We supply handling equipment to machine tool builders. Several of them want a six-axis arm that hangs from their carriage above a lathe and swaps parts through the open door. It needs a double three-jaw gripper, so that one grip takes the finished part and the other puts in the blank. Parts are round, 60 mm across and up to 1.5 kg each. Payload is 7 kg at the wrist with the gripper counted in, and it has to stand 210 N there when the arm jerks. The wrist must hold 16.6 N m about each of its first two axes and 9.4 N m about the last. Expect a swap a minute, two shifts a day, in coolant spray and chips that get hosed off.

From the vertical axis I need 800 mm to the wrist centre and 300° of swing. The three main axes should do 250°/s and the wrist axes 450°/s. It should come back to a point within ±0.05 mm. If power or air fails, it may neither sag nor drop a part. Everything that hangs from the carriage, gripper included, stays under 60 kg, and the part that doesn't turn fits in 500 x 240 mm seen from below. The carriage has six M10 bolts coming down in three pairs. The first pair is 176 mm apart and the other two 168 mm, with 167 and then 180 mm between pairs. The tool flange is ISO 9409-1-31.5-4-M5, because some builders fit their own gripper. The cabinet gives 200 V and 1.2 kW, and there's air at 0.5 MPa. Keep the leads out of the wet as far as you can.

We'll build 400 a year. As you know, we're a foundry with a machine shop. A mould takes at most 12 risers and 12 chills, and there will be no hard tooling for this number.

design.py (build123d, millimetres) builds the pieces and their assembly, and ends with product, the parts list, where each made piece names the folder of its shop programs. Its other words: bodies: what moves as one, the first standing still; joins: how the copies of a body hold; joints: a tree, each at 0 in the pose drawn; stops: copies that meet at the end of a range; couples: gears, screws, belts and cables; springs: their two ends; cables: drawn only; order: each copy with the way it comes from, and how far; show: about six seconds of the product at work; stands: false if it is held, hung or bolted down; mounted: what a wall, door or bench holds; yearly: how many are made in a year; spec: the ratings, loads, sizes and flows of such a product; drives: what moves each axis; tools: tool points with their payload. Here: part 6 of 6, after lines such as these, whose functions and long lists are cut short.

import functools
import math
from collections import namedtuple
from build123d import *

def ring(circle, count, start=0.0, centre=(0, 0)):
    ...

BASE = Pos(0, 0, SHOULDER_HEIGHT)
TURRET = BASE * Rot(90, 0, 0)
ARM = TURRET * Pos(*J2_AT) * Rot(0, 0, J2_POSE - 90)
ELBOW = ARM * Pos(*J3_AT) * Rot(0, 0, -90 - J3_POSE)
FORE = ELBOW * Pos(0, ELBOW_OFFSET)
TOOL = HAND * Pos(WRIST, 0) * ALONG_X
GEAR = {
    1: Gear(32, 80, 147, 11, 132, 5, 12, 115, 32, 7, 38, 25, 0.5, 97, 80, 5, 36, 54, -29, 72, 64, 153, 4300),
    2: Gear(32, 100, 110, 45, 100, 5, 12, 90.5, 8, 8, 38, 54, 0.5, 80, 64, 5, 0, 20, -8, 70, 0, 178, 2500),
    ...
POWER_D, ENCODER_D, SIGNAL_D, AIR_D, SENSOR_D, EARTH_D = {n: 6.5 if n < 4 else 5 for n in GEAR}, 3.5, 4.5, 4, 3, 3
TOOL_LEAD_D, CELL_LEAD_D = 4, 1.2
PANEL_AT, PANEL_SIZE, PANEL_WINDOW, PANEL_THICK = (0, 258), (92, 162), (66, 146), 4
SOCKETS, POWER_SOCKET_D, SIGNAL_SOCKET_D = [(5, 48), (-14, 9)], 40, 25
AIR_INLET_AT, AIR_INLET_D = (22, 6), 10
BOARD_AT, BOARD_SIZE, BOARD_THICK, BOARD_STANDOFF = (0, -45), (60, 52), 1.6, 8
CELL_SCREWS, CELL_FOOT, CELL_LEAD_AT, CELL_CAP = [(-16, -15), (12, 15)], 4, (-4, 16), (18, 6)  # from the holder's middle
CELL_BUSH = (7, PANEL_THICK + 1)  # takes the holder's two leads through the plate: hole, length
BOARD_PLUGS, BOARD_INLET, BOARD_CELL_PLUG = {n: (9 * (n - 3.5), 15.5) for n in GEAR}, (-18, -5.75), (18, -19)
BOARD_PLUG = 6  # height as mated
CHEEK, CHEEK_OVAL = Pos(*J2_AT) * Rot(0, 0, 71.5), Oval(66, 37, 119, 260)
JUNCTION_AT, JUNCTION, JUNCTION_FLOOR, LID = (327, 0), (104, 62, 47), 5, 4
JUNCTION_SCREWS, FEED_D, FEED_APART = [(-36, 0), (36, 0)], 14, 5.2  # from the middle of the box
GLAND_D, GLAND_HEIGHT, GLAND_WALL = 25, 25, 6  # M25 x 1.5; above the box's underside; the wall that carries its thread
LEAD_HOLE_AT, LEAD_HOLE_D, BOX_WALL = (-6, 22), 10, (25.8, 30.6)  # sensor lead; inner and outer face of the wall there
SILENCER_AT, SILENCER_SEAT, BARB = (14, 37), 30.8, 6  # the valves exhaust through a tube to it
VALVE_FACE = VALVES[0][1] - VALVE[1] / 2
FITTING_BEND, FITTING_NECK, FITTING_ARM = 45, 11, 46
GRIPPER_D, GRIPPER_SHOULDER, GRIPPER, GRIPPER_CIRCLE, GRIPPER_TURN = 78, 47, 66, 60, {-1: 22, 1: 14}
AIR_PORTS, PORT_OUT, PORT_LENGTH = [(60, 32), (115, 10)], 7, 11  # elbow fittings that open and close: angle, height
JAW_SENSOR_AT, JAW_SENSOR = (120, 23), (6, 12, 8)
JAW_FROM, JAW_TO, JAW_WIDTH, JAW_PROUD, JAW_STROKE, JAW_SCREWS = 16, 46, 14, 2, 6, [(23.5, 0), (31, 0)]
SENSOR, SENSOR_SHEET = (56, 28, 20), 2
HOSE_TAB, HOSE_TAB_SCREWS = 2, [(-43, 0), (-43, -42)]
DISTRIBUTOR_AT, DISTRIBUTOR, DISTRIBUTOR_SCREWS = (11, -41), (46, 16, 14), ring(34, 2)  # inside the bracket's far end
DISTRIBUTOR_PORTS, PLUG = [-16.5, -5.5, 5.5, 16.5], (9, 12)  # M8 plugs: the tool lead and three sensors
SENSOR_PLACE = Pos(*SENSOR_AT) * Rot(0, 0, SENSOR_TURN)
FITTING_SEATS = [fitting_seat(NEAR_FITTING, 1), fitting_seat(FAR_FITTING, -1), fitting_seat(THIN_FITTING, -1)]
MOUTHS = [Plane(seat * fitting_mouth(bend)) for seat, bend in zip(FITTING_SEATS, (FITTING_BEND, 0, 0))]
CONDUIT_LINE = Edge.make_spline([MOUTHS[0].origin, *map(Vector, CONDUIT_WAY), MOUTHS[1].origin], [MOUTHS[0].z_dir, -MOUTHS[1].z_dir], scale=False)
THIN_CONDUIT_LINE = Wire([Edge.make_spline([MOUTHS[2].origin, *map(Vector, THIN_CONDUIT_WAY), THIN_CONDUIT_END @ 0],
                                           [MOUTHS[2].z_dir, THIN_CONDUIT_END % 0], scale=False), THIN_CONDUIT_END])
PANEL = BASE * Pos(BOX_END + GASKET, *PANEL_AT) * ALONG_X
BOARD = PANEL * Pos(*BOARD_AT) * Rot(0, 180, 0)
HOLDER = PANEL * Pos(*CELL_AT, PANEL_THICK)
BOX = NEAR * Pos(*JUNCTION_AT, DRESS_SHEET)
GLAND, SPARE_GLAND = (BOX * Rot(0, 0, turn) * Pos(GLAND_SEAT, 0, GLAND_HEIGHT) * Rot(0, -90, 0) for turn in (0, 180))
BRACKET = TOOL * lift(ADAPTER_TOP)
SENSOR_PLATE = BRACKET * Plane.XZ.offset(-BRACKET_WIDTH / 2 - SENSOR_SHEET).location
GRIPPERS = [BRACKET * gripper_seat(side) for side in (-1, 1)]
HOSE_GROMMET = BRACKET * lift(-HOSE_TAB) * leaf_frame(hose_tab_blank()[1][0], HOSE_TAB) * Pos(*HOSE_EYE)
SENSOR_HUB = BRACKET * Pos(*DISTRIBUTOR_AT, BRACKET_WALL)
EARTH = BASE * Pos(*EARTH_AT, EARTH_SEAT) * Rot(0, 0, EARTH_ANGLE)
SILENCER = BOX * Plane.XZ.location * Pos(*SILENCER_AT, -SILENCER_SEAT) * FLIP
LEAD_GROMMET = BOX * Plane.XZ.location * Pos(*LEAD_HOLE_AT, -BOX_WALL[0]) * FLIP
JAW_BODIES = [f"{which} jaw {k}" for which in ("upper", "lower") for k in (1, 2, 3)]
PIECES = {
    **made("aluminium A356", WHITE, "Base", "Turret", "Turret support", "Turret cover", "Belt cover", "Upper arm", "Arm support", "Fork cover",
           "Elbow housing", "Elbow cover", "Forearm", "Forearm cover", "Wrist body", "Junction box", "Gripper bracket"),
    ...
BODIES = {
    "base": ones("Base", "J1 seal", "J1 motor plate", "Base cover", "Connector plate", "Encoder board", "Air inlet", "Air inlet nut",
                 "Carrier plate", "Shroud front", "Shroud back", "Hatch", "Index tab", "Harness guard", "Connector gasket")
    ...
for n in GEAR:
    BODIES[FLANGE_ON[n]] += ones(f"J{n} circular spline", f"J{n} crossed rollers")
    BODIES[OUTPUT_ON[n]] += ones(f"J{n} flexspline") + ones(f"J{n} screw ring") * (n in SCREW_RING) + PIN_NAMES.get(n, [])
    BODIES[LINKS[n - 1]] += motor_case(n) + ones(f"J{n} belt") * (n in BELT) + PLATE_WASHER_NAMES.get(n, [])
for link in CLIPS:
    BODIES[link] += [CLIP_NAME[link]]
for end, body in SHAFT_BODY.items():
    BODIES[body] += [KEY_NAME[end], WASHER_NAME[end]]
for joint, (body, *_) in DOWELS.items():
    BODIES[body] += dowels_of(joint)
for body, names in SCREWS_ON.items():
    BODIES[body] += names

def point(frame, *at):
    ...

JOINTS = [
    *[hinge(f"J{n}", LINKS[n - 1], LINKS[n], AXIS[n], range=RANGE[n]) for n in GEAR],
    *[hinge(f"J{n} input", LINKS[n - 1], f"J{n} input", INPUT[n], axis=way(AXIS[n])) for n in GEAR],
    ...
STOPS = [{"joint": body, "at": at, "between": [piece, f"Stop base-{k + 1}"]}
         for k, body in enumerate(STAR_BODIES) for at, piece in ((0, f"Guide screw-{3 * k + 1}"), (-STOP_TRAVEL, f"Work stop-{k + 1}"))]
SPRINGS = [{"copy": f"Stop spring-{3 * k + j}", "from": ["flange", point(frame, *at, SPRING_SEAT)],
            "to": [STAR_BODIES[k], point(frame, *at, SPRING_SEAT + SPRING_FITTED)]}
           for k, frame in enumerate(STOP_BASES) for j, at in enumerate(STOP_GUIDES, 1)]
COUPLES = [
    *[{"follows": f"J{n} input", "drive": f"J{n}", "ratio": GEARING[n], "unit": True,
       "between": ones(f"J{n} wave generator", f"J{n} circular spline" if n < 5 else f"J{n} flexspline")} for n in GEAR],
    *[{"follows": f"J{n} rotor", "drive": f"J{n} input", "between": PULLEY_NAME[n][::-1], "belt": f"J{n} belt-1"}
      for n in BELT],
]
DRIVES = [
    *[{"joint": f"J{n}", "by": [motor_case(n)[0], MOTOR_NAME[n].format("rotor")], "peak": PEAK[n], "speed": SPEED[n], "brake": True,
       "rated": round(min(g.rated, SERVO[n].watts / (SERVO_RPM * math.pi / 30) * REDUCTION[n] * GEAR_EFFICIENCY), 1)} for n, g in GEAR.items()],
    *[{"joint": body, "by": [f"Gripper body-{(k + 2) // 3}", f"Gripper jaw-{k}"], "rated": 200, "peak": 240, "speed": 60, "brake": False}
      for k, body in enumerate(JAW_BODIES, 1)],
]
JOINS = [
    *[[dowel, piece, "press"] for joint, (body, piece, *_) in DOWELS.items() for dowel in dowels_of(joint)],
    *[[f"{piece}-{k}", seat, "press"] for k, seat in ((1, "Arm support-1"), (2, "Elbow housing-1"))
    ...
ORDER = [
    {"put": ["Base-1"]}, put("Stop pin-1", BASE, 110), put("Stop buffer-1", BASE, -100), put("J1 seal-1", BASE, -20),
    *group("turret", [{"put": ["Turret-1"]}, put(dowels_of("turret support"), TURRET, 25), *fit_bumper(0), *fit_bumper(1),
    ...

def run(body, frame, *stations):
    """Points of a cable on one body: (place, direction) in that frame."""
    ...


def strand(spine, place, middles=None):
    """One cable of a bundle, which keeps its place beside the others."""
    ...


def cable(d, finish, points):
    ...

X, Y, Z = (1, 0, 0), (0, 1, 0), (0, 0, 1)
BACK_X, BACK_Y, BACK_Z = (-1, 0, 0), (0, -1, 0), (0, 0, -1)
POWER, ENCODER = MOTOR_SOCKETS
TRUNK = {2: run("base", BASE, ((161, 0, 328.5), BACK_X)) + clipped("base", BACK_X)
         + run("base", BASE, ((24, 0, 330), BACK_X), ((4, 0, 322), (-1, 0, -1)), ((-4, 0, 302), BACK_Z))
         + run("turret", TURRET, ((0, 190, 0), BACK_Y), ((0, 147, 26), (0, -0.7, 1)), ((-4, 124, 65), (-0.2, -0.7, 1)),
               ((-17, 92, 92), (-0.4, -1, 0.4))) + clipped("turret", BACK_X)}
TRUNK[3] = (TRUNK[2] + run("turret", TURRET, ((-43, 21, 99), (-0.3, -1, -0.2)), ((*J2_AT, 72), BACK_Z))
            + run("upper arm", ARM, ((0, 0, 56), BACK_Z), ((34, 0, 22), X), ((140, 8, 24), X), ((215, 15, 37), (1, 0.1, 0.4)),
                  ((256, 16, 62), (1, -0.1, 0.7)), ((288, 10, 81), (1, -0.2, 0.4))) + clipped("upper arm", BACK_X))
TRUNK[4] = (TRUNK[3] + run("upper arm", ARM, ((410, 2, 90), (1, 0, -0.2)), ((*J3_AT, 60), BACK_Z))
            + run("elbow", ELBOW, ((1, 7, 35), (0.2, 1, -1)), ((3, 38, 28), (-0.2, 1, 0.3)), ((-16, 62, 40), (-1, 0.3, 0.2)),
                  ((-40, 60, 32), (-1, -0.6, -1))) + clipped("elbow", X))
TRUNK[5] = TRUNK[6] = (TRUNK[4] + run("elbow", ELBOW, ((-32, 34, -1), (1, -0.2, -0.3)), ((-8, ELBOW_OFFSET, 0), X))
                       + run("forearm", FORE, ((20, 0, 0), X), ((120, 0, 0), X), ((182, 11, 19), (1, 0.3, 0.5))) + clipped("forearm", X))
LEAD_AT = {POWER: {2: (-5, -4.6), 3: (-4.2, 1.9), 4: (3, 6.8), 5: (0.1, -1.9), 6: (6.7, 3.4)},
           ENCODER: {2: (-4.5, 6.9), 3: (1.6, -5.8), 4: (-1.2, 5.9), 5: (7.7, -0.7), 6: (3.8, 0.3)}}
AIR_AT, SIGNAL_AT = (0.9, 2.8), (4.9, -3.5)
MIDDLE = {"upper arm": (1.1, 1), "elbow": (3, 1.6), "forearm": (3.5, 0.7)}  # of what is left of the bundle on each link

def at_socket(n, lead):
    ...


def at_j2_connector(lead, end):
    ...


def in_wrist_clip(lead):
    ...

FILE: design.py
# From the bundle to each motor. The J6 leads leave the wrist along the J5 axis, so that J5 twists them; a slack wave gives the little length it takes.
BRANCH = {
    (1, POWER): run("base", BASE, ((191, 10, 286), (-0.7, 0.1, -1)), ((193, 9, 247), (0.5, -0.1, -1)), ((192, 10, 197), (-1, -0.2, -1))),
    (1, ENCODER): run("base", BASE, ((185, 18, 215), (-0.1, -0.4, -1)), ((187, 7, 198), (-0.1, -1, -0.8))),
    (2, POWER): run("turret", TURRET * CHEEK, ((1, 31, 108), (-1, 0.4, 0.1)), ((-51, 15, 100), (-0.4, -1, -0.2))),
    (2, ENCODER): run("turret", TURRET * CHEEK, ((18, 1, 112), (-1, 0.3, 0)), ((-19, -8, 107), (-0.3, -1, -0.5))),
    (3, POWER): run("upper arm", ARM, ((376, 23, 88), (1, -0.1, -0.2)), ((402, -8, 77), (-0.1, -1, -0.2)), ((351, -38, 74), (-1, 0.2, 0.1)), ((285, -14, 81), (-1, 0.7, -0.4))),
    (3, ENCODER): run("upper arm", ARM, ((347, -13, 85), (0, -1, 0.2)), ((323, -32, 90), (-1, 0.1, 0)), ((283, 0, 76), (-1, 0.8, -0.7))),
    (4, POWER): run("elbow", ELBOW, ((-54, 25, 3), (-0.6, -1, 0))),
    (4, ENCODER): run("elbow", ELBOW, ((-47, 31, 10), (-0.1, -1, -0.8))),
    (5, POWER): [],
    (5, ENCODER): [],
    (6, POWER): run("forearm", FORE, ((283, 20, 49), (1, -0.2, 0.1)), ((320, 9, 49), X), ((360, 28, 48), X), ((403, 2, 50), (1, -0.5, 0)),
                    ((415.7, -3.3, 44.5), (1, -0.4, -1.1))) + in_wrist_clip(POWER),
    (6, ENCODER): run("forearm", FORE, ((283, 26, 44), (1, 0, 0.2)), ((320, 15, 48), X), ((362, 35, 48), X), ((402, 12, 49), (1, -0.5, 0)),
                      ((414, 7.3, 43.8), (1, -0.4, -1.1))) + in_wrist_clip(ENCODER),
}
# The J2 motor lies deep in the turret, so it has flying leads to the connector under the turret cover.
FLYING = {POWER: run("turret", TURRET, ((9, 78, 95), (0.1, 1, 0)), ((6, 99, 85), (-0.4, 0.8, -1))),
          ENCODER: run("turret", TURRET, ((3, 81, 95), (-0.1, 1, 0)), ((-1, 94, 88), (-0.3, 0.6, -1)))}


def from_socket(k, spread):
    return run("base", PANEL, ((SOCKETS[k][0] + spread[0], SOCKETS[k][1] + spread[1], PANEL_THICK - 10), BACK_Z))


def on_board(at, toward):
    return run("base", BOARD, ((*at, BOARD_STANDOFF + BOARD_THICK + BOARD_PLUG), toward))


def motor_lead(n, lead):
    if lead == POWER:
        start = from_socket(0, (LEAD_AT[lead][n][0], 6 - LEAD_AT[lead][n][1]) if n in TRUNK else (4, -10))
    else:
        start = on_board(BOARD_PLUGS[n], Z)
    if n in TRUNK:
        x = BOARD_PLUGS[n][0]
        start += run("base", BOARD, ((x, 32, 32), Y), ((0.8 * x - 3, 80, 32), (0, 1, 0.1))) * (lead == ENCODER) + strand(TRUNK[n], LEAD_AT[lead][n], MIDDLE)
    return start + BRANCH[n, lead] + (at_j2_connector(lead, 1) if n == 2 else at_socket(n, lead))


def to_valve(side):
    feed = side * FEED_APART / 2
    return (run("forearm", FORE, ((280, 9 + feed, 39), (1, -0.5, 0)), ((308, feed, 40), X), ((322, feed, 45), (1, 0, 1)))
            + run("forearm", BOX, ((0, feed, -4), Z), ((0, feed, JUNCTION_FLOOR + 2), Z), ((0, side * VALVE_FACE, 26), (0, side, 1))))


# The tool's leads leave the gland, turn behind the tie plate, and run through both conduits.
TO_CONDUIT = (run("forearm", GLAND, ((0, 0, -6), Z), ((0, 0, 26), Z))
              + run("forearm", FORE, ((231, 18, 91), (-0.1, 1, 0.2)), ((243, 48, 97), (0, 1, -0.1)), ((224, 68, 82), (-1, -0.2, -0.7)),
                    ((209, 42, 72), (0.1, -1, 0.2))))
# Past the conduit's clip they are bound in spiral wrap, and hang in a loop that gives the length for J5 and J6; the wrap is left out
DRESS = (TO_CONDUIT + run("forearm", FORE * FITTING_SEATS[0], ((0, 0, -12), Z), ((0, 0, 0), Z))
         + run("forearm", FORE * MOUTHS[0].location, ((0, 0, FITTING_NECK - FITTING_ARM), Z))
         + run("forearm", FORE, *[(tuple(CONDUIT_LINE @ (k / 12)), tuple(CONDUIT_LINE % (k / 12))) for k in range(13)])
         + run("forearm", FORE * FITTING_SEATS[1], ((0, 0, -12), BACK_Z), ((23.5, 0, -35), X))
         + run("forearm", FORE * FITTING_SEATS[2], ((0, 0, -12), Z))
         + run("forearm", FORE, *[(tuple(THIN_CONDUIT_LINE @ (k / 12)), tuple(THIN_CONDUIT_LINE % (k / 12))) for k in range(13)])
         + run("forearm", FORE, ((436, 40, -121), Y), ((420, 115, -126), Y), ((475, 168, -130), X), ((530, 112, -130), BACK_Y),
               ((499, 40, -122), (-0.2, -1, 0.2)), ((504, 0, -100), (0.6, -0.8, 0.8)))
         + run("flange", HOSE_GROMMET, ((0, 0, HOSE_TAB + 6), BACK_Z), ((0, 0, -2), BACK_Z)))
DRESS_AT = ring(7, 5)  # places in the conduit: the tool lead and four air tubes
# From the hose tab to each gripper's ports, and from each jaw sensor to the distributor.
TO_PORT = {(0, 0): run("flange", BRACKET, ((-37, -63, 34), (-0.8, -0.2, 1)), ((-67, -64, 38), (-1, 0.3, -0.3))),
           (0, 1): run("flange", BRACKET, ((-11, -64, 51), (-0.1, -0.4, 1)), ((-34, -68, 68), (-1, 0.2, -0.1))),
           (1, 0): run("flange", BRACKET, ((-12, -54, 61), (-0.1, 0, 1)), ((7, -15, 113), (0.8, 1, 0.1))),
           (1, 1): run("flange", BRACKET, ((-15, -58, 48), (0.7, -0.1, 1)), ((12, -55, 81), (0.6, 1, 0.5)))}
FROM_JAWS = [run("flange", BRACKET, ((-58, -75, 51), (-0.2, -1, -0.3)), ((-50, -99, 15), (1, -0.2, -1)), ((-15, -93, 5), (1, 0.9, 0.4))),
             run("flange", BRACKET, ((36, -73, 62), (0, -1, -1)), ((30, -86, 28), (-0.1, 0.3, -1)))]


def air_tube(k, line):
    """From valve k to its gripper; line: 0 opens, 1 closes."""
    (angle, height), side = AIR_PORTS[line], 1 - 2 * k
    return (run("forearm", BOX, ((-14, side * VALVE_FACE, GLAND_HEIGHT + side * (2.5 - 5 * line)), (-1, -0.6 * side, 0)))
            + strand(DRESS, DRESS_AT[1 + 2 * k + line]) + TO_PORT[k, line]
            + run("flange", GRIPPERS[k] * Rot(0, 0, angle), ((GRIPPER_D / 2 + PORT_OUT, PORT_LENGTH, height), BACK_Y)))


def at_distributor(port):
    return run("flange", SENSOR_HUB, ((DISTRIBUTOR_PORTS[port], -DISTRIBUTOR[1] / 2 - PLUG[1], DISTRIBUTOR[2] / 2), Y))


def jaw_sensor_lead(k):
    angle, height = JAW_SENSOR_AT
    return run("flange", GRIPPERS[k] * Rot(0, 0, angle), ((GRIPPER_D / 2 + 3, JAW_SENSOR[1] / 2, height), Y)) + FROM_JAWS[k] + at_distributor(3 * k)


# Rails, from the controller in its own cabinet (200 to 230 V AC, 1.2 kVA), which holds the breaker and the fuses:
#   200 V three-phase from six servo drives, at most 4.5 A rated and 14 A for a second (1.3 and 4 A from J4 on): Power socket-1, 16 A a contact,
#     and one power lead to each motor
#   24 V brake outputs, 0.3 A each: Power socket-1, two cores of each power lead
#   protective earth: Power socket-1, one wire to Earth lug-1 on the base, and one core of each power lead to its motor's frame
#   5 V encoder supply, 0.6 A, and a data pair from each drive to its own encoder: Signal socket-1, Encoder board-1 (fuse), one lead to each motor
#   3.6 V for the turn counts: Backup cell-1, Encoder board-1 (diode, and a capacitor that bridges a change of cell), one core of each encoder lead
#   24 V tool supply, 0.3 A, four valve outputs and five inputs: Signal socket-1, signal lead to the valves, tool lead to Sensor distributor-1
#   air, 0.5 MPa: Air inlet-1, one tube to the valves, two tubes to each gripper, and one from the manifold's exhaust to Silencer-1
# The two-channel stop circuit is in the cabinet: it takes torque off all six drives and drops the brakes.
LEAD_FINISH = {POWER: "orange plastic", ENCODER: "green plastic"}
CABLES = [
    cable(EARTH_D, "green-yellow plastic", from_socket(0, (-12, -6))
          + run("base", BASE, ((164, -37, 302), (-1, -0.3, -0.1)), ((101, -45, 301), (-1, 0, 0)), ((66, -46, 282), (-0.3, 0.4, -1)))
          + run("base", EARTH, ((16, 0, 2.4), BACK_X))),
    *[cable(d, LEAD_FINISH[lead], motor_lead(n, lead)) for n in GEAR for lead, d in ((POWER, POWER_D[n]), (ENCODER, ENCODER_D))],
    *[cable(d, LEAD_FINISH[lead], at_j2_connector(lead, -1) + FLYING[lead] + at_socket(2, lead))
      for lead, d in ((POWER, POWER_D[2]), (ENCODER, ENCODER_D))],
    cable(SIGNAL_D, "grey plastic", from_socket(1, (0, -5))
          + run("base", BOARD, ((0, 16, 38), (-0.7, -1, 0)), ((-6, 7, 36), (-0.7, -1, -0.3))) + on_board(BOARD_INLET, BACK_Z)),
    *[cable(CELL_LEAD_D, colour, strand(
        run("base", HOLDER, ((*CELL_LEAD_AT, -CELL_BUSH[1]), BACK_Z))
        + run("base", BOARD, ((0, 23, 19), (0.1, -0.8, 1)), ((10, -4, 32), (0.4, -1, -0.1))) + on_board(BOARD_CELL_PLUG, BACK_Z),
        (side * 0.7, 0))) for side, colour in ((1, "red plastic"), (-1, "black plastic"))],
    cable(SIGNAL_D, "grey plastic", from_socket(1, (0, 5)) + run("base", BASE, ((188, -12, 291), (-0.3, 0.2, 1)))
          + strand(TRUNK[5], SIGNAL_AT, MIDDLE) + to_valve(1)),
    cable(AIR_D, "blue plastic", run("base", PANEL, ((*AIR_INLET_AT, PANEL_THICK - 9), BACK_Z)) + run("base", BASE, ((188, 23, 285), (-0.2, 0.1, 1)))
          + strand(TRUNK[5], AIR_AT, MIDDLE) + to_valve(-1)),
    cable(AIR_D, "blue plastic", run("forearm", BOX, ((16, 0, JUNCTION_FLOOR + 12), Z))
          + run("forearm", SILENCER, ((0, 0, BOX_WALL[0] - BOX_WALL[1] - BARB), Z))),
    *[cable(AIR_D, "#a9a39a plastic", air_tube(k, line)) for k, line in TO_PORT],
    cable(TOOL_LEAD_D, "black rubber", run("forearm", LEAD_GROMMET, ((0, 0, -4.8), Z), ((0, 0, 6), Z))
          + run("forearm", FORE, ((303, 54, 82), (-1, 0.3, 0)), ((232, 67, 76), (-1, -0.2, -0.1))) + strand(DRESS, DRESS_AT[0])[len(TO_CONDUIT) - 1:]
          + run("flange", BRACKET, ((-24, -61, 41), (0.9, -0.8, 1)), ((6, -97, 35), (0.7, 0, -1))) + at_distributor(2)),
    cable(SENSOR_D, "black rubber", run("flange", SENSOR_PLATE * SENSOR_PLACE, ((-SENSOR[0] / 2, -4, -12), BACK_X))
          + run("flange", BRACKET, ((-61, 45, 13), (0.6, -1, -0.8)), ((-58, 0, 6), (0, -1, 0)), ((-57, -74, 18), (0.2, -1, 0.3)),
                ((-17, -101, 20), (1, 0.2, -0.1))) + at_distributor(1)),
    *[cable(SENSOR_D, finish, jaw_sensor_lead(k)) for k, finish in enumerate(("#e0a020 plastic", "black rubber"))],
]

product = {
    "name": "Ceiling-mounted machine tending arm",
    "yearly": 400,
    "pieces": PIECES,
    "bodies": BODIES,
    "joins": JOINS,
    "joints": JOINTS,
    "stops": STOPS,
    "springs": SPRINGS,
    "couples": COUPLES,
    "drives": DRIVES,
    # The rated 7 kg includes the double gripper, and asks about 150 N m of J2; here it is counted on top of the gripper
    "tools": [{"on": "Tool flange-1", "at": point(TOOL), "payload_kg": 7}],
    "cables": CABLES,
    "order": ORDER,
    "show": [{"move": {"J1": -40, "J2": -55, "J3": 70, "J4": 60, "J5": -35}, "seconds": 1.2},
             {"move": {body: -JAW_STROKE for body in JAW_BODIES[:3]}, "seconds": 0.3},
             {"move": {"J1": 45, "J2": -50, "J3": 65, "J4": 0, "J5": -5}, "seconds": 1.1},
             {"move": {body: -JAW_STROKE for body in JAW_BODIES[3:]}, "seconds": 0.3},
             {"move": {"J2": -35, "J3": 40, "J6": 180}, "seconds": 0.9},
             {"move": {"J2": -50, "J3": 65}, "seconds": 0.6},
             {"move": {body: 0 for body in JAW_BODIES[:3]}, "seconds": 0.3},
             {"move": {f"J{n}": 0 for n in GEAR}, "seconds": 1.3},
             {"move": {body: 0 for body in JAW_BODIES[3:]}, "seconds": 0.3}],
    "stands": False,
    "mounted": ["Carrier plate-1"],
    "spec": {
        "grams": 46700,
        "volts": 200, "watts": 1200,
        # The payload at three times its weight, and the moments that the wrist is rated for.
        "loads": [{"on": "Tool flange-1", "newtons": 210, "way": [0, 0, -1], "at": point(TOOL)},
                  *[{"joint": f"J{n}", "newton_metres": moment} for n, moment in ((4, 16.6), (5, 16.6), (6, 9.4))]],
        # Between the inlet and the silencer the air runs in the tubes under "cables" and in bought valves and grippers
        "flows": [{"of": "air", "bar": 5, "in": point(PANEL, *AIR_INLET_AT, PANEL_THICK + 13),
                   "out": point(PANEL, *AIR_INLET_AT, PANEL_THICK - 8), "bore": 2.5}],
    },
}
